Restaurant and canteen kitchens need an upright reach-in commercial refrigerator with solid doors. Part of the stock is tall or arrives by the trayful. The rest is small and is fetched many times an hour, and reaching for it must not let warm air in over everything. Cooks often have one hand free and forget to shut doors. Stock has to be locked away at night.

The floor is mopped daily and carries flour and grease, so staff must be able to roll the cabinet out to clean behind it. Kitchens are hot and humid. A service engineer should reach the controls without moving the cabinet.

| Target or limit | Value |
|---|---|
| Output | 1,200 a year |
| Factory cost | at most 1,300 USD |
| Food temperature | 1 to 5 °C, in a kitchen of up to 38 °C |
| Front frame | no dripping at 32 °C and 60 % humidity |
| Gross inside volume | at least 1,150 L |
| Shelves | at least 2 m² in all; height steps of at most 30 mm |
| Load | 100 kg on any shelf, 350 kg in the cabinet |
| Overall width | at most 1,550 mm |
| Doorways on the way in | 915 mm wide, 2,130 mm high, clear |
| Mass, unpacked | at most 250 kg |
| Doors | open to at least 105° and stay there; shut themselves from 75°; pull of at most 70 N |
| Locked door | withstands a 200 N pull at the handle |
| Supply | 115 V, 60 Hz, NEMA 5-15 outlet, at most 12 A running |
| Lining corners | radius of at least 6 mm |
| Approvals | NSF/ANSI 7, UL 60335-2-89 |

**Design reasoning**

**1. Loads from the kitchen**

- A full shelf weighs 981 N. The program's load cases go beyond the brief: 1,110 N on a shelf and 250 N on a grip.
- On a level floor, with the doors shut, the worst caster load comes with 300 kg in one column and 50 kg in the other. With shelves centred 317 mm and casters 600 mm from the middle, a caster carries (300 × 0.76 + 50 × 0.24) / 2 + 250 / 4 = 183 kg. I buy casters rated at 250 kg.
- The mean wall area is about 8.3 m². With 51 mm of foam at 0.023 W/m K and 35 K across it, 8.3 × 0.023 / 0.051 × 35 = 131 W leaks in. Door openings and warm food come on top, so the machine needs several times that.

**2. One tall door and two half doors**

Two full-height doors would be simpler, but each fetch would open 0.80 m². A half door opens 0.37 m². Four half doors would put a rail across the tall stock and add a lock and two hinges. So the left column gets one door of 641 × 1,540 mm and the right column two of 641 × 748 mm.

**3. The machine on the roof, clear of flour**

Under the cabinet, the condenser would draw in flour and mop water, and the 308 mm machine space would lift the food floor from about 200 to 510 mm. Behind the cabinet, a 580 mm deep unit could not pass a 915 mm doorway. On the roof the total height is 2,043 mm. The black fascia hangs on four studs and lifts off by hand to bare the dial, main switch and fuse.

**4. Walls between volume and mass**

The walls are 51 mm thick. Walls of 75 mm would save about 42 W but take 174 L from the same shell. Winning that back in width costs steel, and mass is already tight. Apart from the 1.5 mm top and bottom, steel skins are 0.8 mm: over some 14 m², 1.0 mm would add 22 kg.

Cost decides the materials. Stainless sheet goes only where it is seen, touched or near food. Top, bottom, back, base rails and machine brackets are galvanised. The rear channel is folded from 1.5 mm sheet of 5052 aluminium, since in galvanised steel it would bring the cabinet to 251 kg, 1 kg over the limit. The front frame is 430, because the door magnets need a magnetic steel. The lining and door faces are 304.

**5. A front frame that stays dry**

Steel running from the cold lining to the front would sweat. PVC breaker strips bridge the wall's edge instead. Behind them, heater wires of 24, 14 and 14 W warm the frame. The strips snap on after foaming, so a heater can be replaced. Each door's inner panel is 2 mm ABS, so no metal leads from the door's warm edge past the gasket into the cold.

**6. Doors that shut or stay by themselves**

A torsion spring shuts a door but also fights a cook who wants it open. I use rising cams: nylon on acetal, two lobes each, around a 10 mm pin. They lift the door 11.5 mm up to a crest at 97°, then fall slightly, so the door rests against a stop at 120°. A spring under the pin's head, compressed 27 mm at about 2.2 N/mm, adds 60 N per hinge when shut.

The tall door has 4.18 m of magnet at 25 N/m. Its pull acts 322 mm from the pin and the hand 636 mm: 4.18 × 25 × 322 / 636 = 53 N. The cams add about 4 N.

Each lock turns a 3 mm stainless cam behind an aluminium strike on the mullion, outside the gasket.

**7. Shelves of 100 kg that pass the door**

Six shelves of 622 × 636 mm rest on clips in slotted pilasters, at 25.4 mm steps. Each has a 12 mm rod frame, a 12 mm brace and 23 wires of 5 mm. If the brace takes 5/8 of the load, each side rod gets 307 N at mid-span: 307 × 624 / 4 / 170 mm³ = 282 MPa, against 355 MPa yield. A 10 mm rod would see 488 MPa. The clear opening is about 538 mm, so shelves go in tilted.

**8. Cold air and meltwater**

A 1/3 hp R-134a compressor feeds a ceiling evaporator through a capillary. The thermostat restarts it only when the coil has reached +4 °C, so every rest defrosts it. Water runs from a drip tray through a trapped drain to a heated pan under the cabinet, where it evaporates.

**9. Making 1,200 a year**

- **Shell, liner, rails, boxes:** laser cut and folded; open corners, holes clear of bends, no large tools.
- **Ceiling and floor of the lining:** one shallow draw, for coved corners without seams.
- **Door pans:** folded, corners welded and polished; the tall one is then beaded in a press.
- **Breakers, retainers, gaskets, grips, strikes:** extruded and sawn, so one constant section each.
- **Hinge leaves:** zinc die castings, six of each per cabinet; each leaf serves both hands.
- **Handles and cams:** moulded with draft; one handle tool serves all doors.
- **Drip tray:** vacuum formed.
- **Copper lines:** bent on radii of at least two diameters.
- **Shelves:** bent and cut, resistance welded, epoxy coated.
- **Foam:** poured into the closed cabinet and doors, where it bonds the skins.

**Bought:** compressor, coils, fans, filter-drier, thermostat, switches, fuse, lamp, heaters, heated pan, casters, locks, hinge pins, magnet strip and fasteners.

**10. Order of assembly**

1. Weld rails and pan cradle to the bottom, then join sides, top and front frame.
2. Tape in backing plates, switch cups and wiring.
3. Slide the welded lining in from behind, close the back, pour the foam.
4. Lay the heaters, snap on the breakers, fit the door switches.
5. Bolt on casters, strikes, cabinet hinge leaves and pilasters.
6. Hang the evaporator, mount the roof unit, braze, leak-test, evacuate, charge.
7. Fit housing, drain, rear channel, pan, lamp and control box; lay in the shelves.
8. Build the doors, set them on their cams, add springs, pins and clips.
9. Fit side screens and fascia; test earthing and cooling.

**11. Check against the brief**

- **Output:** not shown. The processes suit 100 cabinets a month, but the hours at each station, foaming included, have to be worked out.
- **Cost:** not costed. Galvanised hidden parts, folded sheet and shared tools serve it, but pieces and labour, with the stays, stronger casters and the new circuit, must be priced against 1,300 USD before release.
- **Food temperature:** to be tested. I estimate 765 W of cooling with R-134a; the refrigerant that replaces it needs its own sum.
- **Dry frame:** to be tested.
- **Volume:** met, 1,295 × 674 × 1,482 mm = 1,294 L.
- **Shelf area and steps:** met, 2.37 m² and 25.4 mm.
- **Load:** missed on an uneven floor, otherwise to be tested. Rods, and casters on a level floor, hold by the sums above; clips, screws and welds need a loaded trial. On an uneven floor the cabinet can rest on three casters, and one then takes about half of 600 kg. That is 300 kg, so casters of a higher rating are needed.
- **Rolling out:** to be tested. All four casters swivel, but the push that a loaded cabinet needs isn't known.
- **Width:** met, 1,402 mm over the fascia's studs.
- **Doorways:** met, 2,043 mm high and 890.5 mm deep (72.5 to the ribs at the handle's ends, 777 of body, 41 of rear channel).
- **Mass:** not shown. I estimate 247 kg without the door stays below, against 250 kg. With a steel rear channel it would be 251 kg; the aluminium one saves 0.57 m² × 1.5 mm × (7.85 − 2.70) = 4.4 kg. A denser foam, stronger casters and the stays could take more than the 3 kg that are left, so their mass has to be worked out, any excess saved elsewhere, and a finished cabinet weighed with them.
- **Doors:** 120° of opening is met, but a stop that holds the 250 N of section 1 is missed. The stays below must leave at least 105°. Staying open and self-closing are to be tested, since both depend on cam friction. Pull is about 57 N by calculation, to be tested. Hard against a side wall, a door cannot pass its crest and will not stay open. This stays open as a question to the buyer: 105° takes about 172 mm of free space beside the cabinet.
- **Locked door:** to be tested.
- **Supply:** met with the R-134a compressor. 670 W / 115 V = 5.8 A, and even at an overall power factor of 0.6 it is 9.7 A. The current of its replacement must still be checked.
- **Lining corners:** met, 8 mm coves and 9 mm uprights.
- **Approvals:** missed, since with R-134a the cabinet may not be sold where these approvals count. They are to be tested with the new refrigerant in the circuit.

The door stop is good for about 100 N at the grip. There I estimate 213 MPa in the zinc leaf, which yields at 220. That is too weak to accept: the 250 N of section 1 would mean 533 MPa, and a broken leaf can drop the door. Before release each door needs a stay that takes this load farther from the pin, past 105° but before the leaves meet, and is tested with it, at some cost and mass. It has to hold 250 N × 636 mm = 159 N m. Still to be worked out are its anchorage in door and frame, its way past the gasket, and how it follows the door's rise of 11.5 mm.

R-134a has a high warming potential and is barred from new cabinets in several markets, among them the United States, where the brief's outlet and approvals belong. The cabinet cannot be sold there until its circuit is redesigned for a permitted refrigerant such as propane, with electrical parts that cannot light a leak. Compressor, capillary and charge have to be sized anew, and thermostat, switches, relay and fans chosen to suit. The model still has the R-134a circuit and the 250 kg casters, and lacks the door stays.

Trade-offs I accept:

- The doors are 45 mm thick and insulate less than the walls.
- The pan's cradle hangs to 88.5 mm above the floor, so mopping there means rolling the cabinet away.

design.py (build123d, millimetres) builds the pieces and their assembly, and ends with product, the parts list, where each made piece names the folder of its shop programs. Its other words: bodies: what moves as one, the first standing still; joins: how the copies of a body hold; joints: a tree, each at 0 in the pose drawn; stops: copies that meet at the end of a range; followers: pushed along until they touch; springs: their two ends; cables: drawn only; order: each copy with the way it comes from, and how far; show: about six seconds of the product at work; carries: the load of its use; yearly: how many are made in a year; spec: the ratings, loads, sizes and flows of such a product. Part 1 of 3:

FILE: design.py
"""Two-section reach-in refrigerator: one tall door, two half doors, refrigeration on the roof."""
from functools import cache
from math import cos, radians, sin, tan

from build123d import *

# Cabinet. Its panels share one origin, the middle of the front face.
WIDTH, HEIGHT, CASTER_H = 1397, 1584, 152
DEPTH, WALL, SEAM = 792, 51, 15  # body, insulated wall, flanges
SKIN, PLATE, LINER_R, COVE = 0.8, 1.5, 9, 8
FRAME = 66  # face of jambs, header and sill
MULLION, RAIL = 160, 116
BREAKER_T, BREAKER_GAP, BREAKER_LEG, NOTCH_D = 1.5, 5.5, 4, 7
HEATER_D, HEATER_R, HEATER_Y, SWITCH_BOX_D, SWITCH_BOX_L = 2.5, 10, 5, 30, 42
FASCIA_H, FASCIA_PROUD, FASCIA_T = 308, 10, 1
FASCIA_PLAY, STUD_D = 0.5, 6
BADGE_W, BADGE_H, BADGE_Z = 172, 30, 165
HALF_W, HALF_H = WIDTH / 2, HEIGHT / 2
DECK, BACK = HALF_H - SKIN, DEPTH - SEAM  # outer faces of top and back
JAMB_X, HEAD_Z = HALF_W - FRAME, HALF_H - FRAME
ROOM_X, ROOM_Y, ROOM_Z = HALF_W - WALL, BACK - WALL, HALF_H - WALL
OPEN_W, TALL_OPEN, HALF_OPEN = JAMB_X - MULLION / 2, 2 * HEAD_Z, HEAD_Z - RAIL / 2

# Doors. Their origin lies on the cabinet's face, at the middle of the opening edge.
DOOR_W, DOOR_T, TALL_H, GAP = 641, 45, 1540, 44
SHORT_H = (TALL_H - GAP) / 2
SEAL, SEAL_IN, SEAL_IN_LOCK = 17, 17, 41  # from door to cabinet, and from the door's edges to the gasket
PANEL_T, RETAINER_H, SQUEEZE, STIRRUP_T, STIRRUP_W = 2, 5, 1.5, 2, 36
FRONT = -SEAL - DOOR_T
SEAL_W, SEAL_X = DOOR_W - SEAL_IN - SEAL_IN_LOCK, (DOOR_W - SEAL_IN + SEAL_IN_LOCK) / 2
BEAD_IN, BEAD_H, BEAD_W, BEAD_OFF = 38, 1.5, 6, 11
HANDLE_W, HANDLE_H, HANDLE_TAPER, HANDLE_T = 91, 376, 18, 2.5
POCKET_X, POCKET_W, POCKET_H, POCKET_D, CHEEK_H = 43, 77, 300, 36, 8
GRIP_X, GRIP_W, GRIP_L, GRIP_PITCH, GRIP_PROUD = 8, 22, 284, 266, 6
LOCK_X, LOCK_Z, LOCK_D, LOCK_HEAD = 15, 173, 16, 22
TONGUE_Y, TONGUE_T, TONGUE_L, SQUARE, LOCK_FLATS = -8.5, 3, 14.5, 6, 14
BARREL_L, SLEEVE_D, SLEEVE_T, ACCESS_D = 51, 20, 1.5, 12
STRIKE_W, STRIKE_T, STRIKE_GAP = 26, 4, 1
PLUG_IN, PLUG_D = 20, 6  # the foam's vent, in the door's top edge
POCKET_Y, BARREL_END, CORE = FRONT + POCKET_D, FRONT - HANDLE_T + BARREL_L, DOOR_T - SKIN - PANEL_T

# Hinges. Their origin lies on the pin, level with the middle of the door leaf.
HINGE_IN, PIN_X, PIN_Y = 138, 14, 47  # from the door's end, from its edge, from the cabinet
LEAF_H, LEAF_W, LEAF_T, KNUCKLE_H, KNUCKLE_W, NOSE = 96, 24, 4, 35, 26, 11
LEAF_FRONT, LEAF_BACK, LEAF_SCREW_Y, SCREW_PITCH, STRAP_T = 19, 25, 17, 30, 8
SPINE_H, WELL_H = 18, 13  # a cored spine ties the knuckle to the stop's lug; the lowest screw sits in a well of it
NOSE_GAP, HEX_R = 1.3, 3  # the door's edge swings so far clear of the knuckle; the corners of the cams' shanks
PIN_D, PIN_L, PIN_GRIP, PIN_HEAD, GROOVE_D = 10, 150, 144, 14, 8  # PIN_GRIP: from the head to the clip
CAM_D, CAM_BORE, HEX, HEX_PLAY, SHANK, COLLAR = 20, 10.2, 16, 0.15, 30, 1.5
CAM_H, RAMP, DIP, DWELL, CREST = 13, 97, 2, 38, 8  # a lobe rises CAM_H over RAMP degrees, rounds its crest, and falls DIP over DWELL
OVER = 7  # degrees of ramp that are left when the door is shut, so that it is still pressed home
SPRING_WIRE, SPRING_D, SPRING_COILS, SPRING_FREE = 1.8, 14.5, 20, 90  # 60 N on the cams when shut, 86 N on the crest
SWING, STOP_W, STOP_H, STOP_Y, STOP_Z = 120, 18, 16, 17.5, -14  # the door leaf meets a lug on the cabinet leaf
REST = CAM_H * OVER / RAMP
LIFT, KNUCKLE_TOP = CAM_H - REST, -LEAF_H / 2 - CAM_H - REST - 2 * COLLAR
PIN_CLIP_Z = KNUCKLE_TOP - KNUCKLE_H + (PIN_Y - GROOVE_D) * tan(radians(1))  # under the knuckle's drafted floor
SPRING_Z = SHANK - LEAF_H / 2
SPRING_L = PIN_CLIP_Z + PIN_GRIP - SPRING_Z

# Shelving
SHELF_W, SHELF_D, ROD_D, WIRE_D, WIRES, WIRE_PITCH = 622, 636, 12, 5, 23, 25
PILASTER_L, PILASTER_W, CROWN, PILASTER_D, PILASTER_T, PILASTER_Z = 1219, 50, 18, 12, 1.2, -50
INNER_X, OUTER_X, SIDE_Y = 38, ROOM_X - 68, 125  # where the pilasters stand
SLOTS, SLOT_PITCH, SLOT_W, SLOT_H, LEVELS = 45, 25.4, 2.4, 16, (-15, 2, 14)
CLIP_T, CLIP_NECK, CLIP_HOOK, CLIP_REACH = 2, 8, 6, 26
SEAT = (ROOM_Y - WALL - SKIN - 2 * PILASTER_D - SHELF_D + ROD_D) / 2  # from a pilaster to the shelf's rod
SHELF_X, SHELF_Y = ROOM_X - PILASTER_D - SEAT - (SHELF_W - ROD_D) / 2, (WALL + SKIN + ROOM_Y) / 2

# Tapped plates in the foam: their two edges, from the screws, and their length
BACKER_T, JAMB_BACKER, DOOR_BACKER, PILASTER_BACKER = 5, (-24, 18, 200), (-28, 7.5, 200), (-5.5, 40.5, 60)

# Refrigeration and electrics
COIL_W, COIL_TUBE, COIL_PITCH, PASSES, COIL_FOOT = 380, 9.52, 25.4, 8, 2
CONDENSER_D, EVAPORATOR_D, FAN_D, FAN_Z, FAN_L, MOTOR_D, BRACKET_T = 66, 88, 178, 105, 100, 86, 2
CONDENSER_PASSES, CONDENSER_FAN_D, FAN_RISE = 10, 222, 25  # the condenser sheds the compressor's heat too: it is taller, and has an 8 3/4 in fan
BLADE_Y, TIP_GAP, GUARD_OVER, GUARD_H, GUARD_FOOT, GUARD_T = FAN_L - 15, 3, 9, 20, 14, 2  # the guard's rim lies GUARD_OVER outside the blade, its screws GUARD_FOOT further
UNIT_X, UNIT_Y, BASE_W, BASE_L, BASE_H, BASE_T = -100, 410, 440, 580, 20, 2
CONDENSER_Y, COMPRESSOR_Y, SHROUD_D, EVAPORATOR_Y = 170, 560, 40, 480
HOUSING_W, HOUSING_L, HOUSING_H = 500, 260, 228
HOUSING_Y = EVAPORATOR_Y + EVAPORATOR_D / 2 + 6 - HOUSING_L / 2
TRAY_W, TRAY_L, TRAY_H, TRAY_T, TRAY_DRAFT, FALL = 496, 110, 20, 2.1, 5, 3  # the tray is drawn down from 3 mm sheet
LINE_D, SUCTION_D, DRAIN_D, LAP = 8, 10, 12, 12
CAPILLARY_D, CAPILLARY_BORE = 2.5, 1.2  # 2 m of it pass 18 kg of R-134a an hour
STUB_X, RISER_X, RISER_GAP, STUB_RISE, WRAP_H, LAGGING_T = 235, 230, 40, 40, 140, 9
DRIER_X, DRIER_L, DRIER_D = 50, 120, 30
HANK_X, HANK_W, HANK_L, HANK_PITCH, HANK_BENDS = -80, 80, 60, 3.2, 18  # the capillary's spare length, coiled
EXCHANGER_Y = EVAPORATOR_Y - RISER_GAP + (SUCTION_D + CAPILLARY_D) / 2  # where the capillary lies along the suction line
DRAIN_Y, TRAP_W, TRAP_H, TRAP_Z, LEAD_X = BACK + 25, 72, 100, -640, -38
CHANNEL_X, CHANNEL_W, CHANNEL_D = 50, 240, 41
PAN_X, PAN_Y, PAN_W, PAN_L, PAN_H, CRADLE_H = 170, 726, 300, 180, 45, 62
BOX_X, BOX_Y, BOX_W, BOX_D, BOX_H, BOX_T = -480, 120, 200, 140, 90, 1
LAMP_Y, LAMP_FOOT, SWITCH_IN, LANE_X, THERMOMETER_D = 150, 3, 90, BOX_X + BOX_W / 2 + 40, 50
PASS_Z, CONDENSER_Z = [[15 + i * COIL_PITCH for i in range(passes)] for passes in (PASSES, CONDENSER_PASSES)]
FIN_OVER = 12  # above the last pass

# Casters and screw holes
CASTER_X, CASTER_IN, WHEEL_D, TRAIL, CASTER_T, CASTER_BACKER_T = 600, 60, 102, 30, 4, 8
BASE_RAIL_W, BASE_RAIL_H, BASE_RAIL_T = 116, 25, 3
PILOT, CLEAR, NUT_L, NUT_W, NUT_H = 3.8, 5.3, 30, 12, 6  # holes for the screws, and the weld nuts

X, Y, Z = Vector(1, 0, 0), Vector(0, 1, 0), Vector(0, 0, 1)
CUT = Mode.SUBTRACT
FLIP, HANG, ABOUT = Rot(0, 180, 0), Rot(180, 0, 0), Rot(0, 0, 180)


def at(x, y, z, way=Z):
    """A place whose z axis points along `way`, as a screw's head does."""
    return Plane((x, y, z), z_dir=way).location


def on(frames, places):
    return [frame * place for frame in frames for place in places]


def saddle_screws(d):
    return [at(s * (d / 2 + 10), 0, -1, -Z) for s in (-1, 1)]


def guard_screws(d):
    return [Rot(0, 0, a) * Pos(d / 2 + GUARD_OVER + GUARD_FOOT, 0, GUARD_T) for a in range(45, 360, 90)]


# Where things sit in the cabinet. Doors: tall, upper, lower.
CABINET = Pos(0, 0, CASTER_H + DECK)
SIDES, HEIGHTS, LOCK_ENDS = (-1, 1, 1), (TALL_H, SHORT_H, SHORT_H), (1, 1, -1)
MIDDLES = (0, (SHORT_H + GAP) / 2, -(SHORT_H + GAP) / 2)
HANDS = [FLIP, Pos(), Pos()]
DOORS = [Pos(s * GAP / 2, 0, z) * hand for s, z, hand in zip(SIDES, MIDDLES, HANDS)]
LOCKS = [door * Pos(LOCK_X, 0, end * LOCK_Z) for door, end in zip(DOORS, LOCK_ENDS)]
STRIKES = [Pos(lock.position) * Rot(0, -90, 0) for lock in LOCKS]  # above the locks, so that a locked door can't be lifted free
SWITCHES = [at(s * (GAP / 2 + LOCK_X), 0, z + h / 2 - SWITCH_IN, -Y) for s, z, h in zip(SIDES, MIDDLES, HEIGHTS)]
HINGES = [Pos(s * (GAP / 2 + DOOR_W + PIN_X), -PIN_Y, z + end * (h / 2 - HINGE_IN))
          for s, z, h in zip(SIDES, MIDDLES, HEIGHTS) for end in (1, -1)]
LEAVES = [hinge * HANDS[i // 2] for i, hinge in enumerate(HINGES)]
OPENINGS = [(s * (JAMB_X - OPEN_W / 2), k * (HEAD_Z - h / 2), h)
            for s, k, h in zip(SIDES, (0, 1, -1), (TALL_OPEN, HALF_OPEN, HALF_OPEN))]
HEATER_LEADS = [at(s * MULLION / 2, 8.5, z, s * X) for s, (x, z, h) in zip(SIDES, OPENINGS)]
BASE_RAILS = [Pos(s * CASTER_X, 0, -DECK) for s in (-1, 1)]
CASTERS = [rail * Pos(0, y, -BASE_RAIL_H) for y in (CASTER_IN, BACK - CASTER_IN) for rail in BASE_RAILS]
SCREENS = [Pos(0, DEPTH / 2, DECK) * turn * Pos(HALF_W - FASCIA_T - FASCIA_PLAY, 0, 0) for turn in (Pos(), ABOUT)]
STUDS = [at(s * (HALF_W - FASCIA_T - FASCIA_PLAY), 14, DECK + z, s * X) for s in (-1, 1) for z in (50, FASCIA_H - 50)]
UNHOOK = (Z - Y).normalized()  # the way the fascia lifts off its studs
PILASTERS = [Pos(s * x, y, PILASTER_Z) * Rot(0, 0, s * a) for s in (-1, 1)
             for x, y, a in ((INNER_X, ROOM_Y, 180), (OUTER_X, ROOM_Y, 180), (INNER_X, WALL + SKIN, 0), (ROOM_X, SIDE_Y, 90))]
CLIPS = [p * Pos(0, PILASTER_D, k * SLOT_PITCH - SLOT_H / 2) for k in LEVELS for p in PILASTERS]
SHELVES = [Pos(s * SHELF_X, SHELF_Y, PILASTER_Z + k * SLOT_PITCH - SLOT_H / 2 + CLIP_NECK + ROD_D / 2) for k in LEVELS for s in (-1, 1)]
ROOF, CEILING = Pos(0, 0, DECK), Pos(0, 0, ROOM_Z)
UNIT = ROOF * Pos(UNIT_X, 0, BASE_H)
CONDENSER, COMPRESSOR = UNIT * Pos(0, CONDENSER_Y, 0), UNIT * Pos(0, COMPRESSOR_Y, 0)
SHROUD = CONDENSER * Pos(0, CONDENSER_D / 2 + SHROUD_D, 0)
EVAPORATOR, HOUSING = CEILING * Pos(0, EVAPORATOR_Y, 0) * HANG, CEILING * Pos(0, HOUSING_Y, 0)
BRACKETS = [SHROUD * Pos(0, BLADE_Y, 0), HOUSING * Pos(0, BLADE_Y - HOUSING_L / 2, 0) * FLIP]
FANS = [BRACKETS[0] * Pos(0, 0, FAN_RISE), BRACKETS[1]]
OUTER_ORIFICE, INNER_ORIFICE = at(0, 0, FAN_Z + FAN_RISE, Y), at(0, -HOUSING_L / 2 - PLATE, -FAN_Z, -Y)  # in the shroud, and in the fan panel
GUARDS = [SHROUD * OUTER_ORIFICE, HOUSING * INNER_ORIFICE]
TRAY = HOUSING * Pos(0, (HOUSING_L - TRAY_L) / 2 - 0.5, SKIN + 0.1 - HOUSING_H)  # on a film of sealant
DOWNHILL = Y.rotate(Axis.X, -FALL)
SPOUT = TRAY * Pos(0, 0, -22)  # the drain elbow's corner
DRIER = ROOF * Pos(DRIER_X, EXCHANGER_Y - HANK_L, BASE_H + PASS_Z[0])
DRIER_SADDLE = DRIER * Pos(0, 0, -DRIER_D / 2) * Rot(0, 180, 90)
TIES = [ROOF * Pos(HANK_X, EXCHANGER_Y - HANK_L / 2, BASE_H) * turn * Pos(0, -HANK_L / 2, 0) for turn in (Pos(), ABOUT)]
BOX, LAMP, PAN = ROOF * Pos(BOX_X, BOX_Y, 0), CEILING * Pos(0, LAMP_Y, 0), Pos(PAN_X, PAN_Y, -DECK - CRADLE_H)
PAN_FEET = [Pos(s * (PAN_W / 2 - 30), 0, 0) for s in (-1, 1)]
CHANNEL, THERMOMETER = Pos(CHANNEL_X, BACK, 0), Pos(-185, 0, 0) * INNER_ORIFICE
SADDLES = [Pos(0, BACK, z) * Rot(90, 0, 0) for z in (250, -400)] + [Pos(-150, BACK - 40, DECK) * Rot(0, 180, 90)]  # for the drain, and for the pan's lead
BUSHES = [ROOF * Pos(0, 44, 0), ROOF * Pos(190, 330, 0)]  # wires to the door frame, and into the housing
CEILING_BUSH = BUSHES[1] * Pos(0, 0, ROOM_Z - DECK) * HANG
FILL_HOLES = [at(x, BACK / 2, -DECK, -Z) for x in (-400, 400)]  # the foam goes in here
SHELL_EARTH, LINER_EARTH = ROOF * Pos(-280, 70, -PLATE), CEILING * Pos(40, 100, SKIN)
RISERS = [ROOF * Pos(RISER_X, EVAPORATOR_Y - y, 0) for y in (RISER_GAP, 0)]  # the evaporator's outlet and inlet

# Screws, each in the frame of the piece that it holds
THREE = [-SCREW_PITCH, 0, SCREW_PITCH]
KNUCKLE_SCREWS = [at(0, PIN_Y - STRAP_T, z, -Y) for z in THREE]
LEAF_SCREWS = [at(LEAF_T - PIN_X, LEAF_SCREW_Y, z, X) for z in THREE]
COVER_SCREW = at(LEAF_W / 2 + SKIN, -NOSE - 1, 0, X)
GRIP_SCREWS = [at(GRIP_X + 10, POCKET_Y + STIRRUP_T, s * GRIP_PITCH / 2, Y) for s in (-1, 1)]
ACCESS = [Pos(0, -SEAL - POCKET_Y - STIRRUP_T, 0) * screw for screw in GRIP_SCREWS]  # plugged holes over them, in the inner panel
CASTER_BOLTS = [at(x, y, -CASTER_T, -Z) for x in (-38, 38) for y in (-30, 30)]
MOTOR_SCREWS = [at(25 * sin(radians(a)), BRACKET_T, FAN_Z + 25 * cos(radians(a)), Y) for a in (0, 120, 240)]
DIAL, FUSE, MAIN_SWITCH = [at(x, -BOX_D / 2, 50, -Y) for x in (-40, 15, 60)]
DIAL_SCREWS = [Pos(x, 0, 0) * DIAL for x in (-18, 18)]
GLAND, EARTH, OUTLETS = at(50, BOX_D / 2, 45, Y), at(0, BOX_D / 2, 45, -Y), [at(BOX_W / 2, y, 45, X) for y in (20, -15)]
COIL_SCREWS = [at(s * (COIL_W / 2 + 12), y, COIL_FOOT) for s in (-1, 1) for y in (-22, 22)]
PILASTER_SCREW_X, PILASTER_SCREW_Z = PILASTER_W / 2 - 7.5, PILASTER_L / 2 - 20
BRACKET_SCREWS = [at(x, 26, BRACKET_T) for x in (-22, 22)]
COMPRESSOR_BOLTS = [at(x, y, 22) for x in (-85, 85) for y in (-62, 62)]
FIXINGS = {  # the frames of what the screws hold, and their places in it
    "strike": (STRIKES, [at(x, -STRIKE_T, 0, -Y) for x in (28, 52)]),
    "pilaster": (PILASTERS, [at(s * PILASTER_SCREW_X, PILASTER_T, s * PILASTER_SCREW_Z, Y) for s in (-1, 1)]),
    "evaporator": ([EVAPORATOR], COIL_SCREWS),
    "hanger": (BRACKETS[1:], BRACKET_SCREWS),
    "housing": ([HOUSING], [at(s * (HOUSING_W / 2 + 10), y, -SKIN, -Z) for s in (-1, 1) for y in (-100, 100)]),
    "panel": ([HOUSING], [at(x, -HOUSING_L / 2 - 16, -PLATE, -Z) for x in (-200, 200)]),
    "lamp": ([LAMP], [at(x, 0, -LAMP_FOOT, -Z) for x in (-55, 55)]),
    "channel": ([CHANNEL], [at(s * (CHANNEL_W / 2 + 12), PLATE, z, Y) for s in (-1, 1) for z in (-700, 0, 700)]),
    "drain": (SADDLES[:2], saddle_screws(DRAIN_D)),
    "condenser": ([CONDENSER], COIL_SCREWS),
    "base": ([UNIT], [at(s * (BASE_W / 2 + 15), UNIT_Y + y, BASE_T - BASE_H) for s in (-1, 1) for y in (-230, 230)]),
    "shroud": ([SHROUD], [at(x, 14, PLATE) for x in (-150, 150)]),
    "bracket": (BRACKETS[:1], BRACKET_SCREWS),
    "outer guard": (GUARDS[:1], guard_screws(CONDENSER_FAN_D)),
    "inner guard": (GUARDS[1:], guard_screws(FAN_D)),
    "drier": ([DRIER_SADDLE], saddle_screws(DRIER_D)),
    "tie": (TIES, [at(0, 12, 2)]),
    "lead": (SADDLES[2:], saddle_screws(DRAIN_D)),
    "box": ([BOX], [at(x, 20, BOX_T + 3) for x in (-45, 45)]),
    "lid": ([BOX], [at(s * (BOX_W / 2 + BOX_T), -30, BOX_H - 9, s * X) for s in (-1, 1)]),
    "screen": (SCREENS, [at(-14, y, FASCIA_T) for y in (-330, 0, 330)]),
}
# M5 screws go through so much of the held piece into weld nuts, or into the pilasters' backers. The others are tapping screws.
NUTTED = {"strike": STRIKE_T, "evaporator": COIL_FOOT, "hanger": BRACKET_T, "housing": SKIN, "panel": PLATE, "lamp": LAMP_FOOT}
BOLTED = [*NUTTED, "pilaster"]
TAPPED = [name for name in FIXINGS if name not in BOLTED]
NUTS = [place * Pos(0, 0, -t - SKIN) * HANG for name, t in NUTTED.items() for place in on(*FIXINGS[name])]


def fixings(*names):
    return [place for name in names for place in on(*FIXINGS[name])]


def drain(y):
    """The drain's middle, where it has fallen to at y."""
    return SPOUT.position + DOWNHILL * ((y - SPOUT.position.Y) / DOWNHILL.Y)


# Features that many pieces share
def block(x0, x1, y0, y1, z0, z1, mode=Mode.ADD):
    with Locations(((x0 + x1) / 2, (y0 + y1) / 2, (z0 + z1) / 2)):
        Box(abs(x1 - x0), abs(y1 - y0), abs(z1 - z0), mode=mode)


def rod(d, z0, z1, places=(Pos(),), mode=Mode.ADD):
    with Locations(on(places, [Pos(0, 0, (z0 + z1) / 2)])):
        Cylinder(d / 2, abs(z1 - z0), mode=mode)


def holes(places, d, depth=8):
    rod(d, -depth, 1, places, CUT)


def barb(d, sheet):
    """The cone that snaps behind a sheet whose face lies at z = 0."""
    with Locations((0, 0, -sheet - 1.5)):
        Cone(d / 2, d / 2 + 0.4, 3)


def strip(corners, t, r):
    """The section of a bent sheet, whose metal lies left of the corners."""
    points = [Vector(c) for c in corners]
    left = [(b - a).normalized().rotate(Axis.Z, 90) for a, b in zip(points, points[1:])]
    middle = [p + (a + b) * (t / 2 / (1 + a.dot(b))) for p, a, b in zip(points, left[:1] + left, left + left[-1:])]
    with BuildSketch() as section:
        with BuildLine():
            FilletPolyline(middle, radius=r + t / 2)
        trace(line_width=t)
    return section.sketch

def folded(plane, corners, t, length, r=None):
    """A bent sheet, centred on the plane; its inside radius is one thickness unless given."""
    with BuildPart() as sheet:
        with BuildSketch(plane):
            add(strip(corners, t, r or t))
        extrude(amount=length / 2, both=True)
    return sheet.part


def tray(place, w, h, t, sides, low, high):
    """A sheet with four flanges and relieved corners."""
    with BuildPart() as sheet:
        add(folded(Plane.XZ, [(-w / 2, sides), (-w / 2, 0), (w / 2, 0), (w / 2, sides)], t, h - 5 * t))
        add(folded(Plane.YZ, [(-h / 2, low), (-h / 2, 0), (h / 2, 0), (h / 2, high)], t, w - 5 * t))
    return place * sheet.part


def hat(plane, w, h, t, length):
    """A channel, w by h outside, that stands on two flanges."""
    side = [(w / 2, h), (w / 2, t), (w / 2 + 22, t)]
    return folded(plane, mirrored(side[::-1]), t, length)


def facing(x, y, z):
    """A place on an upright face, with its z axis pointing to the rear."""
    return Pos(x, y, z) * Rot(-90, 0, 0)


def drafted(place, section, height, draft):
    with BuildPart() as boss:
        with BuildSketch(Plane(place)):
            add(section)
        extrude(amount=height, taper=draft)
    return boss.part

def bent(points, r, d, bore=0):
    """A rod or tube, bent at each of the points."""
    a, b, c = map(Vector, points[:3])
    with BuildPart() as tube:
        with BuildLine():
            FilletPolyline(points, radius=r)
        with BuildSketch(Plane(a, x_dir=(b - a).cross(c - b), z_dir=b - a)):
            Circle(d / 2)
            if bore:
                Circle(bore / 2, mode=CUT)
        sweep()
    return tube.part


def mitred(outline, hollows, length):
    """A profile along z whose ends are mitred: it is longer toward +x."""
    with BuildPart() as profile:
        with BuildSketch():
            Polygon(*outline, align=None)
            for hollow in hollows:
                Polygon(*hollow, align=None, mode=CUT)
        extrude(amount=length / 2 + 40, both=True)
        for s in (-1, 1):
            split(bisect_by=Plane((0, 0, s * length / 2), z_dir=(1, 0, -s)))
    return profile.part


def around(x, y, z, w, h):
    """The places of a mitred frame's two uprights, and of its two rails."""
    uprights = [Pos(x, y, z) * Rot(0, a, 0) * Pos(w / 2, 0, 0) for a in (0, 180)]
    return uprights, [Pos(x, y, z) * Rot(0, a, 0) * Pos(h / 2, 0, 0) for a in (90, 270)]


def mirrored(half):
    return half + [(-u, v) for u, v in reversed(half)]


# Cabinet
@cache
def make_side(s):
    section = [(JAMB_X, SEAM), (JAMB_X, 0), (HALF_W, 0), (HALF_W, DEPTH)]
    with BuildPart() as side:
        add(folded(Plane.XY, [(s * x, y) for x, y in section][::s], SKIN, HEIGHT))
        holes(on(HINGES, KNUCKLE_SCREWS), 5.5, 10)
    return side.part


@cache
def make_header():
    """Also the sill, turned over."""
    return tray(Pos(), 2 * JAMB_X, FRAME, SKIN, *[SEAM] * 3)


@cache
def make_mullion():
    with BuildPart() as mullion:
        add(tray(facing(0, 0, 0), MULLION, TALL_OPEN, SKIN, *[SEAM] * 3))
        holes(fixings("strike"), CLEAR)
        holes(SWITCHES, 16)
        holes(HEATER_LEADS, PLUG_D)
    return mullion.part


@cache
def make_cross_rail():
    return tray(Pos(), OPEN_W, RAIL, SKIN, *[SEAM] * 3)


def deck():
    """What top and bottom share: side flanges, a rear lip for the back's seam, slits for the jambs."""
    x, length = HALF_W - SKIN, BACK - 5 * SKIN
    with BuildPart() as sheet:
        section = [(x, DECK - 20), (x, DECK), (-x, DECK), (-x, DECK - 20)]
        add(folded(Plane.XZ.offset(-2 * SKIN - length / 2), section, PLATE, length))
        block(5 - x, x - 5, length, DEPTH, DECK - PLATE, DECK)
        for s in (-1, 1):
            block(s * (JAMB_X - 1.5), s * (JAMB_X + 1.5), 0, SEAM + 0.5, DECK - 2, HALF_H, CUT)
    return sheet.part


@cache
def make_top():
    with BuildPart() as top:
        add(deck())
        holes(fixings("base", "box", "screen", "lead"), PILOT)
        holes(BUSHES, 22)
        holes(RISERS, 14)
        holes([SHELL_EARTH * HANG], 4)
    return top.part


@cache
def make_bottom():
    with BuildPart() as bottom:
        add(FLIP * deck())
        holes(FILL_HOLES, 22)
    return bottom.part


def make_base_rail():
    """Welded under the bottom, from the front frame to the back wall."""
    length = BACK - SEAM - 1
    with BuildPart() as rail:
        add(hat(Plane((0, BACK - length / 2, 0), X, Y), BASE_RAIL_W, BASE_RAIL_H, BASE_RAIL_T, length))
        holes([BASE_RAILS[0].inverse() * bolt for bolt in on(CASTERS[::2], CASTER_BOLTS)], 9)
    return rail.part


@cache
def make_back():
    with BuildPart() as back:
        add(tray(facing(0, BACK - SKIN, 0), WIDTH - 2 * SKIN, 2 * (DECK - PLATE), SKIN, *[SEAM + SKIN] * 3))
        holes([at(*drain(BACK), Y)], DRAIN_D + 1)
        holes(fixings("channel", "drain"), PILOT)
    return back.part


def make_rear_channel():
    """It covers the drain and the pan's lead, and is what meets the wall."""
    with BuildPart() as channel:
        add(hat(Plane.XY, CHANNEL_W, CHANNEL_D, PLATE, 2 * (DECK - 5)))
        holes(FIXINGS["channel"][1], CLEAR)
    return channel.part


@cache
def make_liner():
    section = mirrored([(-JAMB_X, WALL + SKIN), (-ROOM_X, WALL + SKIN), (-ROOM_X, ROOM_Y)])
    with BuildPart() as liner:
        add(folded(Plane.XY, section, SKIN, TALL_OPEN, LINER_R))
        holes(fixings("pilaster"), CLEAR)
        holes([at(*drain(ROOM_Y), -Y)], DRAIN_D + 1)
    return liner.part


@cache
def compartment(wall):
    """The food's room, coved all round, or with its wall the liner's outside."""
    with BuildPart() as room:
        with BuildSketch(), Locations((0, SHELF_Y)):
            RectangleRounded(2 * (ROOM_X + wall), 2 * (ROOM_Y - SHELF_Y + wall), LINER_R + wall)
        extrude(amount=ROOM_Z + wall, both=True)
        fillet(room.faces().filter_by(Plane.XY).edges(), COVE + wall)
    return room.part


def ceiling_holes():
    holes(fixings("evaporator", "hanger", "housing", "panel", "lamp"), CLEAR)
    holes([LAMP * HANG, *RISERS], 14, WALL)
    holes(BUSHES[1:], 22, WALL)


@cache
def make_liner_end(s):
    """The ceiling (1) or the floor (-1): a seamless pan, whose rim rises to the sill and under its breaker."""
    with BuildPart() as end:
        add(compartment(SKIN))
        add(compartment(0), mode=CUT)
        split(bisect_by=Plane((0, 0, s * HEAD_Z), z_dir=s * Z))
        ceiling_holes()
    return end.part


@cache
def make_mullion_back():
    with BuildPart() as cover:
        block(-MULLION / 2, MULLION / 2, WALL, WALL + SKIN, -HEAD_Z, HEAD_Z)
        holes(fixings("pilaster"), CLEAR)
    return cover.part


@cache
def make_rail_back():
    with BuildPart() as cover:
        block(MULLION / 2, JAMB_X, WALL, WALL + SKIN, -RAIL / 2, RAIL / 2)
    return cover.part


# The breaker straddles the wall's edge and covers the heater: front lip, web, a lip over the liner, a rib, and a leg that snaps behind the frame
WEB, INSIDE, LEG_Y = -BREAKER_GAP - BREAKER_T, WALL + SKIN, SEAM + 0.2
BREAKER = [(3, 0), (3, -BREAKER_T), (WEB, -BREAKER_T), (WEB, INSIDE + BREAKER_T), (6, INSIDE + BREAKER_T), (6, INSIDE), (-BREAKER_GAP, INSIDE),
           (-BREAKER_GAP, WALL - 6), (0, WALL - 6), (0, WALL - 6 - BREAKER_T), (-BREAKER_GAP, WALL - 6 - BREAKER_T),
           (-BREAKER_GAP, LEG_Y + BREAKER_T), (BREAKER_LEG, LEG_Y + BREAKER_T), (BREAKER_LEG, LEG_Y), (SKIN + 0.1, SEAM - 0.6), (SKIN + 0.1, LEG_Y),
           (-BREAKER_GAP, LEG_Y), (-BREAKER_GAP, 0)]
TALL_BREAKER, SHORT_BREAKER, CROSS_BREAKER = TALL_OPEN - 2, HALF_OPEN - 2, OPEN_W + 2 * WEB - 0.5
BREAKERS = [around(x, 0, z, OPEN_W, h) for x, z, h in OPENINGS]
HEATERS = [Pos(x, HEATER_Y, z) * hand for (x, z, h), hand in zip(OPENINGS, HANDS)]
SWITCH_BOXES = on(SWITCHES, [Pos(0, 0, -SKIN)])
JAMB_BACKERS = on(LEAVES, [Pos(0, PIN_Y + SKIN, 0)])
PILASTER_BACKERS = on(PILASTERS, [turn * Pos(PILASTER_SCREW_X, -SKIN, PILASTER_SCREW_Z) * ABOUT for turn in (FLIP, Pos())])
CASTER_BACKERS = on(CASTERS, [Pos(0, 0, BASE_RAIL_T)])


def notches(length):
    """Where the heater passes an upright breaker's ends."""
    return [at(WEB, HEATER_Y, s * (length / 2 - HEATER_D), -X) for s in (-1, 1)]


@cache
def make_breaker(length, upright=True):
    with BuildPart() as breaker:
        with BuildSketch():
            Polygon(*BREAKER[::-1], align=None)
        extrude(amount=length / 2, both=True)
        if upright:
            holes(notches(length), NOTCH_D, 3)
    return breaker.part


@cache
def make_heater(h):
    """A loop of heater wire on the smooth face of the frame's flanges, with its ends at the mullion."""
    x, z = (OPEN_W - HEATER_D) / 2, (h - HEATER_D) / 2
    return bent([(-x, 0, 8), (-x, 0, z), (x, 0, z), (x, 0, -z), (-x, 0, -z), (-x, 0, -8)], HEATER_R, HEATER_D)


BACKER_HOLES = [at(0, 0, z, -Y) for z in THREE]


@cache
def backer_blank(size):
    x0, x1, length = size
    with BuildPart() as plate:
        block(x0, x1, 0, BACKER_T, -length / 2, length / 2)
        fillet(plate.edges().filter_by(Axis.Y), 3)
    return plate.part


def make_backer(size, tapped=BACKER_HOLES):
    with BuildPart() as plate:
        add(backer_blank(size))
        holes(tapped, 5)
    return plate.part


@cache
def caster_blank():
    with BuildPart() as plate:
        block(-51, 51, -42, 42, 0, CASTER_BACKER_T)
        fillet(plate.edges().filter_by(Axis.Z), 5)
    return plate.part


def make_caster_backer():
    with BuildPart() as plate:
        add(caster_blank())
        holes(CASTER_BOLTS, 8, 16)
    return plate.part


def make_cabinet_foam():
    """Polyurethane, poured between shell and liner. The fixture's plugs shut the openings, and leave a groove for the breakers."""
    with BuildPart() as foam:
        block(SKIN - HALF_W, HALF_W - SKIN, SKIN, BACK - SKIN, PLATE - DECK, DECK - PLATE)
        add(compartment(SKIN), mode=CUT)
        for x, z, h in OPENINGS:
            for grow, y0, y1 in ((SKIN, 0, SEAM), (0, SEAM, WALL), (BREAKER_LEG, SEAM - 1, SEAM + 4)):
                block(x - OPEN_W / 2 - grow, x + OPEN_W / 2 + grow, y0, y1, z - h / 2 - grow, z + h / 2 + grow, CUT)
        for places, plate in ((JAMB_BACKERS, backer_blank(JAMB_BACKER)), (PILASTER_BACKERS, backer_blank(PILASTER_BACKER)), ([LINER_EARTH], make_tab())):
            add([place * plate for place in places], mode=CUT)
        holes(on(HINGES, KNUCKLE_SCREWS) + fixings("pilaster"), 5, 17)
        holes([*BUSHES, CEILING_BUSH, *FILL_HOLES, LAMP * HANG], 23, 9)
        with Locations(on(NUTS, [Pos(0, 0, 5)])):
            Box(NUT_L, NUT_W, 10, mode=CUT)
        holes(SWITCH_BOXES, SWITCH_BOX_D, SWITCH_BOX_L)
        holes(HEATER_LEADS, PLUG_D + 1, 4)
        holes([BUSHES[1]], 22, WALL)
        holes(RISERS, 14, WALL)
        holes([at(*drain(BACK), DOWNHILL)], DRAIN_D, WALL + 2)
        holes(fixings("base", "lead", "box", "screen", "channel", "drain"), PILOT, 12)
    return max(foam.solids(), key=lambda s: s.volume)


@cache
def make_screen():
    """The side of the machine space."""
    top = FASCIA_H + SKIN - FASCIA_T - FASCIA_PLAY
    with BuildPart() as screen:
        add(folded(Plane.XZ, [(-25, 0), (0, 0), (0, top), (-25, top)], FASCIA_T, DEPTH - 4))
        holes(FIXINGS["screen"][1], CLEAR)
    return screen.part


def make_fascia():
    """It hangs on four studs in slanted slots, and lifts off by hand for the controls and the condenser."""
    with BuildPart() as fascia:
        add(tray(facing(0, -FASCIA_PROUD, HALF_H + FASCIA_H / 2), WIDTH, FASCIA_H, FASCIA_T, 45, 35, FASCIA_PROUD))
        for stud in STUDS:
            with BuildSketch(Plane(stud.position, x_dir=-UNHOOK, z_dir=X)), Locations((30 - STUD_D / 2, 0)):
                SlotOverall(60, STUD_D + 0.6)
        extrude(amount=2 * FASCIA_T, both=True, mode=CUT)
    return fascia.part


def make_stud():
    with BuildPart() as stud:
        rod(STUD_D, 0, 2.5)
        rod(10, 2.5, 4)
    return stud.part


def make_badge():
    with BuildPart() as badge:
        with BuildSketch(Plane.XZ):
            RectangleRounded(BADGE_W, BADGE_H, 3)
        extrude(amount=3)
        with BuildSketch(Plane.XZ.offset(3)):
            RectangleRounded(BADGE_W - 5, BADGE_H - 5, 1)
        extrude(amount=-1, mode=CUT)
    return badge.part


# Doors
def rounded(w, h, r):
    with BuildSketch() as section:
        RectangleRounded(w, h, r)
    return section.sketch


def leaf_heights(h):
    return [Pos(DOOR_W + PIN_X, -PIN_Y, s * (h / 2 - HINGE_IN)) for s in (-1, 1)]


def plug_place(h, s):
    return at(DOOR_W - PLUG_IN, FRONT + DOOR_T / 3, s * h / 2, s * Z)


def double_d(play=0):
    """The section of the lock's barrel, whose flats keep it from turning."""
    with BuildSketch() as section:
        Circle(LOCK_D / 2 + play)
        Rectangle(LOCK_FLATS + 2 * play, 2 * LOCK_D, mode=Mode.INTERSECT)
    return section.sketch


def slab(h, edge, back):
    """The door's body, so far inside its face and edges."""
    with BuildPart() as body:
        block(edge, DOOR_W - edge, FRONT + edge, back, edge - h / 2, h / 2 - edge)
        fillet(body.faces().sort_by(Axis.Y)[0].edges(), 2 * SKIN - edge)
    return body.part


def pan_blank(h):
    """Its flanges overlap at the four corners, which are TIG welded shut and polished."""
    with BuildPart() as pan:
        add(slab(h, 0, -SEAL))
        add(slab(h, SKIN, 0), mode=CUT)
        with BuildSketch(Plane(facing(0, FRONT, 0))):
            with Locations((POCKET_X, 0)):
                RectangleRounded(POCKET_W + 0.4, POCKET_H + 0.4, 6)
            with Locations((LOCK_X, -LOCK_Z), (LOCK_X, LOCK_Z)):  # the handle covers the spare hole
                add(double_d(0.15))
        extrude(amount=SKIN, mode=CUT)
    return pan.part


def make_pan(h, top=1):
    with BuildPart() as pan:
        add(pan_blank(h))
        holes(on(leaf_heights(h), LEAF_SCREWS), 5.5)
        holes([plug_place(h, top)], PLUG_D)
    return pan.part


def as_folded(pan, h):
    """A pan before its corners are welded: each has a relief and a 0.1 seam."""
    with BuildPart() as sheet:
        add(pan)
        with Locations([Pos(DOOR_W / 2, FRONT, 0) * Rot(0, a, 0) * Pos(-DOOR_W / 2, 0, s * h / 2) for a in (0, 180) for s in (-1, 1)]):
            Box(4.5 * SKIN, 4 * SKIN, 4.5 * SKIN, mode=CUT)
            block(SKIN, SKIN + 0.1, 0, DOOR_T, -2 * SKIN, 2 * SKIN, CUT)
    return sheet.part


def make_half_pan():  # the weld metal that fills its corners is not drawn
    return as_folded(make_pan(SHORT_H), SHORT_H)


def bead(section):
    """A section swept along the tall door's border, which steps round the handle."""
    x0, x1, z = BEAD_IN, DOOR_W - BEAD_IN, TALL_H / 2 - BEAD_IN
    step = HANDLE_H / 2 + BEAD_OFF
    x2 = HANDLE_W + BEAD_OFF
    half = [(x1, z), (x0, z), (x0, step - HANDLE_TAPER * x0 / HANDLE_W), (x2, step - HANDLE_TAPER * x2 / HANDLE_W)]
    path = [(x1, 0), *half, *[(x, -z) for x, z in reversed(half)]]
    with BuildPart() as ridge:
        with BuildLine(Plane.XZ.offset(-FRONT)):
            FilletPolyline(path[1:], radius=BEAD_W + 1, close=True)
        with BuildSketch(Plane.XY.shift_origin((x1, FRONT, 0))):
            add(section)
        sweep()
    return ridge.part


BEAD = [(-BEAD_W, 0), (-BEAD_W / 2, 0), (0, -BEAD_H), (BEAD_W / 2, 0), (BEAD_W, 0)]


def make_tall_pan():
    with BuildPart() as pan:
        add(make_pan(TALL_H, -1))
        add(bead(rounded(2 * BEAD_W - 1, 4 * SKIN, 0.1)), mode=CUT)
        add(bead(strip(BEAD, SKIN, BEAD_H)))
    return pan.part


def make_panel(h, end):
    """The door's inner skin, nested in the pan. It is plastic, so that no metal passes under the gasket."""
    edge = SKIN + 0.2
    with BuildPart() as panel:
        block(edge, DOOR_W - edge, -SEAL - PANEL_T, -SEAL, edge - h / 2, h / 2 - edge)
        holes([facing(LOCK_X, -SEAL, end * LOCK_Z)], LOCK_D + 0.5)
        holes(ACCESS, ACCESS_D)
    return panel.part


BEHIND_LEAF = Pos(-PIN_X - SKIN, LEAF_SCREW_Y, 0) * Rot(0, 0, 90)
STIRRUP_X, STIRRUP_Z = GRIP_X + 16, POCKET_H / 2 + 4


def make_door_foam(h, end):
    """The fixture's plugs keep the handle's pocket and the way to its screws free."""
    with BuildPart() as foam:
        add(slab(h, SKIN, -SEAL - PANEL_T))
        add(drafted(facing(POCKET_X, FRONT, 0), rounded(POCKET_W + 0.4, POCKET_H + 0.4, 6), POCKET_D, 1), mode=CUT)
        block(0, STIRRUP_X + STIRRUP_W / 2, FRONT, POCKET_Y + STIRRUP_T, -STIRRUP_Z, STIRRUP_Z, CUT)
        rod(SLEEVE_D, 0, DOOR_T, [facing(LOCK_X, FRONT, end * LOCK_Z)], CUT)
        holes(ACCESS, ACCESS_D + 1)
        for place in on(leaf_heights(h), [BEHIND_LEAF]):
            add(place * backer_blank(DOOR_BACKER), mode=CUT)
    return max(foam.solids(), key=lambda s: s.volume)


# The retainer's slot, and the gasket at its free height: a dart, a bellows with 0.5 walls, a pocket for the magnet
LIP = SEAL + SQUEEZE
RETAINER = mirrored([(7, 0), (7, RETAINER_H), (1.6, RETAINER_H), (1.6, RETAINER_H - 1.2), (5.8, RETAINER_H - 1.2), (5.8, 1.2)])
GASKET = mirrored([(0.6, 1.5), (2.2, 3.2), (2.2, RETAINER_H - 1.2), (1.2, RETAINER_H - 1.2), (1.2, RETAINER_H), (9, RETAINER_H),
                   (9, 6), (3.4, 6), (9.1, 10.2), (3.4, 14.4), (5.6, 14.4), (5.6, LIP)])
GASKET_HOLLOWS = [mirrored([(2.55, 6), (8.25, 10.2), (2.55, 14.4)]), mirrored([(5, LIP - 3.5), (5, LIP - 0.5)])]
GASKETS = [[on([door], pair) for pair in around(SEAL_X, -SEAL, 0, SEAL_W, h - 2 * SEAL_IN)] for door, h in zip(DOORS, HEIGHTS)]


@cache
def make_retainer(length):
    return mitred(RETAINER, [], length)


@cache
def make_gasket(length):
    return mitred(GASKET, GASKET_HOLLOWS, length)


@cache
def make_magnet(length):
    return mitred(GASKET_HOLLOWS[1], [], length)


def cheek():
    """The rib at each end of the pocket, which rises toward the grip."""
    x0, x1, face = POCKET_X - POCKET_W / 2, POCKET_X + POCKET_W / 2, FRONT - HANDLE_T
    with BuildPart() as rib:
        add(drafted(facing(POCKET_X, face, 0) * HANG, rounded(POCKET_W, HANDLE_T, 1), CHEEK_H, 1.5))
        split(bisect_by=Plane((x1, face - 0.5, 0), z_dir=(-CHEEK_H, x1 - x0 - GRIP_W, 0)))
    return rib.part

@cache
def handle_moulding():
    h = HANDLE_H / 2
    with BuildPart() as handle:
        with BuildSketch(Plane(facing(0, FRONT - HANDLE_T, 0))) as flange:
            Polygon((0, -h), (HANDLE_W, HANDLE_TAPER - h), (HANDLE_W, h - HANDLE_TAPER), (0, h), align=None)
            fillet(flange.vertices(), 3)
        extrude(amount=HANDLE_T)
        add(drafted(facing(POCKET_X, FRONT, 0), rounded(POCKET_W, POCKET_H, 6), POCKET_D, 1.5))
        fillet(handle.faces().sort_by(Axis.Y)[-1].edges(), 3.5)
        mouth = rounded(POCKET_W - 2 * HANDLE_T, POCKET_H - 2 * HANDLE_T, 4)
        add(drafted(facing(POCKET_X, FRONT - HANDLE_T, 0), mouth, POCKET_D, 1.5), mode=CUT)
        fillet(handle.faces().filter_by(Plane.XZ).sort_by(Axis.Y)[-2].edges(), 1)
        fillet(handle.faces().sort_by(Axis.Y)[0].inner_wires()[0].edges(), 2)
        with Locations([(0, 0, s * (POCKET_H / 2 + 1.25)) for s in (-1, 1)]):
            add(cheek())
    return handle.part


def make_handle(end):
    with BuildPart() as handle:
        add(handle_moulding())
        holes([facing(LOCK_X, FRONT, end * LOCK_Z)], LOCK_D + 0.5, 3)
        holes(GRIP_SCREWS, 4.5)
    return handle.part


# The grip's bright face; behind it a finger bead, a web and a foot
GRIP_FACE, GRIP_FOOT = FRONT - GRIP_PROUD, POCKET_Y - HANDLE_T
GRIP = [(GRIP_X + u, y) for u, y in ((0, GRIP_FACE), (GRIP_W, GRIP_FACE), (GRIP_W, GRIP_FACE + 5), (GRIP_W - 3, GRIP_FACE + 5), (GRIP_W - 5, GRIP_FACE + 3),
        (3.5, GRIP_FACE + 3), (3.5, GRIP_FOOT - 6), (16, GRIP_FOOT - 6), (16, GRIP_FOOT), (1.5, GRIP_FOOT), (0, GRIP_FOOT - 3))]


def make_grip():
    with BuildPart() as grip:
        with BuildSketch() as section:
            Polygon(*GRIP, align=None)
        extrude(amount=GRIP_L / 2, both=True)
        holes(GRIP_SCREWS, 4, 12)
    return grip.part


def make_stirrup():
    """Spans the pocket from behind and bears on the pan."""
    z, y = STIRRUP_Z, POCKET_Y + STIRRUP_T
    with BuildPart() as stirrup:
        add(folded(Plane.YZ.offset(STIRRUP_X), [(FRONT + SKIN, -z), (y, -z), (y, z), (FRONT + SKIN, z)], STIRRUP_T, STIRRUP_W))
        holes(GRIP_SCREWS, 4.5)
    return stirrup.part


def make_lock_body():
    face = FRONT - HANDLE_T
    with BuildPart() as body:
        rod(LOCK_HEAD, face - 3, face, [facing(0, 0, 0)])
        chamfer(body.edges().sort_by(Axis.Y)[0], 2)
        add(drafted(facing(0, face, 0), double_d(), BARREL_L, 0))
        rod(11, face - 3, BARREL_END, [facing(0, 0, 0)], CUT)
    return body.part


def make_tube(d, bore, length):
    """Also the sleeve that takes the lock nut's squeeze through the foam, and a coil spring."""
    with BuildPart() as tube:
        rod(d, 0, length)
        rod(bore, 0, length, mode=CUT)
    return tube.part


SQUARE_END = TONGUE_Y + TONGUE_T - 0.4  # short of the cam's face, so that the screw clamps the cam


def make_lock_plug():
    face, end = FRONT - HANDLE_T - 3, SQUARE_END
    with BuildPart() as plug:
        rod(10.9, face, TONGUE_Y, [facing(0, 0, 0)])
        block(-SQUARE / 2, SQUARE / 2, TONGUE_Y, end, -SQUARE / 2, SQUARE / 2)
        block(-1, 1, face, face + 20, -4, 4, CUT)
        holes([facing(0, end, 0)], 4, 9)
    return plug.part


def make_tongue():
    """The lock's cam."""
    with BuildPart() as tongue:
        block(-TONGUE_L, 6.5, TONGUE_Y, TONGUE_Y + TONGUE_T, -6.5, 6.5)
        fillet(tongue.edges().filter_by(Axis.Y), 4)
        half = SQUARE / 2 + 0.1
        block(-half, half, -SEAL, 0, -half, half, CUT)
    return tongue.part


# The strike's foot, its web, and the lip with a lead-in that the lock's cam turns behind
CATCH = TONGUE_Y - STRIKE_GAP
STRIKE = [(17, 0), (17, CATCH), (10, CATCH), (8.5, CATCH - 1.5), (8.5, CATCH - 3), (21, CATCH - 3), (21, -STRIKE_T), (60, -STRIKE_T), (60, 0)]


def make_strike():
    with BuildPart() as strike:
        with BuildSketch():
            Polygon(*STRIKE, align=None)
        extrude(amount=STRIKE_W / 2, both=True)
        holes(FIXINGS["strike"][1], 5.5)
    return strike.part


def make_plug(d, sheet, grommet=False):
    with BuildPart() as plug:
        rod(d + 4, 0, 1.2)
        rod(d, -sheet - 3, 0)
        barb(d, sheet)
        rod(d - 2, -sheet - 3, 2 * grommet, mode=CUT)
    return plug.part


# Hinges
def hexagon(more=0):
    with BuildSketch() as section:
        RegularPolygon((HEX + more) / 2, 6, major_radius=False)
        fillet(section.vertices(), HEX_R)
    return section.sketch


def socket(z, way, depth):
    """The hexagon that keys a cam."""
    return drafted(Pos(0, 0, z) * (HANG if way < 0 else Pos()), hexagon(), depth, 0.5)


def stop_lug():
    """Its nose has a facet for each hand of door, which the door leaf's side meets at SWING."""
    root = facing(0, PIN_Y, STOP_Z) * HANG
    with BuildPart() as lug:
        add(drafted(root, rounded(STOP_W + 1, STOP_H + 1, 1.5), PIN_Y - STOP_Y, 1))
        for s in (-1, 1):
            way = Y.rotate(Axis.Z, s * (SWING - 90))
            split(bisect_by=Plane(way * LEAF_W / 2, z_dir=way))
    return lug.part


KNUCKLE_FLOOR = at(0, 0, KNUCKLE_TOP - KNUCKLE_H, -Z)


@cache
def knuckle_casting():
    middle = KNUCKLE_TOP - KNUCKLE_H / 2 + 0.6
    length = LEAF_H / 2 - KNUCKLE_TOP + KNUCKLE_H
    spine_top, well_foot = STOP_Z + (STOP_H + 1) / 2, -SCREW_PITCH - WELL_H / 2
    with BuildPart() as leaf:
        add(drafted(facing(0, PIN_Y, middle) * HANG, rounded(KNUCKLE_W, KNUCKLE_H + 1.2, 1.5), PIN_Y + PIN_X, 1))
        with BuildSketch(Plane.XY.offset(middle)):
            Circle(PIN_X - NOSE_GAP)
            with Locations((0, PIN_Y)):
                Rectangle(2 * KNUCKLE_W, 2 * PIN_Y)
        extrude(amount=KNUCKLE_H, both=True, mode=Mode.INTERSECT)
        add(drafted(facing(0, PIN_Y, LEAF_H / 2 - length / 2) * HANG, rounded(KNUCKLE_W, length, 1.5), STRAP_T, 1))
        add(drafted(facing(0, PIN_Y, (spine_top + middle) / 2) * HANG, rounded(KNUCKLE_W, spine_top - middle, 1.5), SPINE_H, 1))
        add(drafted(facing(0, PIN_Y - SPINE_H, -SCREW_PITCH), rounded(KNUCKLE_W - 2 * LEAF_T, WELL_H, 3), SPINE_H - STRAP_T, 1.5), mode=CUT)
        add(stop_lug())
        for z, w, h, depth in ((middle, KNUCKLE_W, KNUCKLE_H, PIN_Y - NOSE), (STOP_Z, STOP_W, STOP_H, PIN_Y - STOP_Y - 5),
                               ((KNUCKLE_TOP + well_foot) / 2, KNUCKLE_W - 2, well_foot - KNUCKLE_TOP - 2, SPINE_H - LEAF_T),
                               (STOP_Z, KNUCKLE_W - 2, STOP_H + 2, SPINE_H - LEAF_T)):
            add(drafted(facing(0, PIN_Y, z) * HANG, rounded(w - 6, h - 6, 2), depth, 1.5), mode=CUT)
        rod(CAM_D + 1, KNUCKLE_TOP, KNUCKLE_TOP + 2, mode=CUT)
        add(socket(KNUCKLE_TOP, -1, KNUCKLE_H - LEAF_T), mode=CUT)
    return leaf.part


def make_cabinet_leaf():
    with BuildPart() as leaf:
        add(knuckle_casting())
        holes(KNUCKLE_SCREWS, 5.5, STRAP_T)
        holes([KNUCKLE_FLOOR], CAM_BORE)
    return leaf.part


@cache
def leaf_casting():
    foot, side = Pos(-PIN_X, 0, 0) * Rot(0, 90, 0), LEAF_W / 2
    with BuildPart() as leaf:
        add(drafted(foot * Pos(0, (LEAF_BACK - LEAF_FRONT) / 2), rounded(LEAF_H, LEAF_BACK + LEAF_FRONT, 1.5), PIN_X + side, 1))
        chamfer(leaf.faces().sort_by(Axis.X)[-1].edges(), 1)
        add(drafted(Pos(side, NOSE + 15, 0) * Rot(0, -90, 0), rounded(LEAF_H - 7, 30, 2), PIN_X + side - LEAF_T, 1.5), mode=CUT)
        for y, w, depth in ((-(LEAF_FRONT + HEX / 2) / 2, 5.5, 19), (-7, 3.5, 5), (7, 3.5, 5)):  # cores
            add(drafted(foot * Pos(0, y), rounded(LEAF_H - 7, w, 1.5), depth, 1.5), mode=CUT)
        for s in (-1, 1):
            rod(CAM_D + 1, s * (LEAF_H / 2 - 2), s * LEAF_H / 2)
            add(socket(s * LEAF_H / 2, -s, LEAF_H / 2), mode=CUT)
    return leaf.part


def make_door_leaf():
    """Turned over, it serves the left-hand door."""
    with BuildPart() as leaf:
        add(leaf_casting())
        holes(LEAF_SCREWS, 5.5)
        holes([COVER_SCREW], 4, 11)
    return leaf.part


def make_hinge_cover():
    """A strip over the leaf's face, held by a tab that leaves the stop's place bare."""
    x, y = LEAF_W / 2 + SKIN, -LEAF_FRONT - SKIN
    with BuildPart() as cover:
        add(folded(Plane.XY, [(0.5 - PIN_X, y), (x, y), (x, -4)], SKIN, 24))
        block(0.5 - PIN_X, x - 2 * SKIN, y, y + SKIN, -LEAF_H / 2, LEAF_H / 2)
        holes([COVER_SCREW], 4.5)
    return cover.part


def cam_height(a):
    """A lobe's height, so many degrees from its foot."""
    rounding = min(max(a - RAMP + CREST, 0), 2 * CREST) ** 2 / (4 * CREST) + max(a - RAMP - CREST, 0)
    return a * CAM_H / RAMP - rounding * (CAM_H / RAMP + DIP / DWELL)


def lobe():
    foot = Rot(0, 0, -(RAMP + OVER) / 2)
    with BuildPart() as ridge:
        for a in range(-4, RAMP + DWELL + 8, 4):
            with BuildSketch(foot * Rot(0, 0, a) * Plane.XZ.location), Locations((CAM_D / 5, -COLLAR)):
                Rectangle(CAM_D / 2, cam_height(a) + COLLAR, align=Align.MIN)
        loft()
        split(bisect_by=Plane(foot * Rot(0, 0, RAMP + DWELL) * Rot(92, 0, 0)))
    return ridge.part


@cache
def make_cam(hand):
    """Two lobes on a hexagon shank. The rising cam is the fixed one turned over: the ramps shut the door, the dips hold it open."""
    with BuildPart() as cam:
        rod(2 * CAM_D, -2 * COLLAR, 0)
        with PolarLocations(0, 2):
            add(lobe())
        with BuildSketch(Plane.XY.offset(-COLLAR)):
            Circle(CAM_D / 2)
        extrude(amount=COLLAR + CAM_H, taper=1, mode=Mode.INTERSECT)
        add(drafted(Pos(0, 0, -COLLAR) * HANG, hexagon(-HEX_PLAY), SHANK, 0.5))
        with Locations(on([Pos(0, 0, -COLLAR)], [Pos(), HANG])), Locations((0, 0, SHANK / 2)):
            Cone(CAM_BORE / 2, CAM_BORE / 2 + 0.3, SHANK, mode=CUT)
        if hand < 0:
            mirror(about=Plane.YZ, mode=Mode.REPLACE)
    return cam.part


def make_hinge_pin():
    """Its head holds the spring down on the rising cam."""
    with BuildPart() as pin:
        rod(PIN_D, PIN_GRIP - PIN_L, PIN_GRIP)
        chamfer(pin.edges().sort_by(Axis.Z)[0], 2)
        rod(PIN_HEAD, PIN_GRIP, PIN_GRIP + 3)
        rod(PIN_D, -1.05, 0, mode=CUT)
        rod(GROOVE_D, -1.05, 0)
    return pin.part
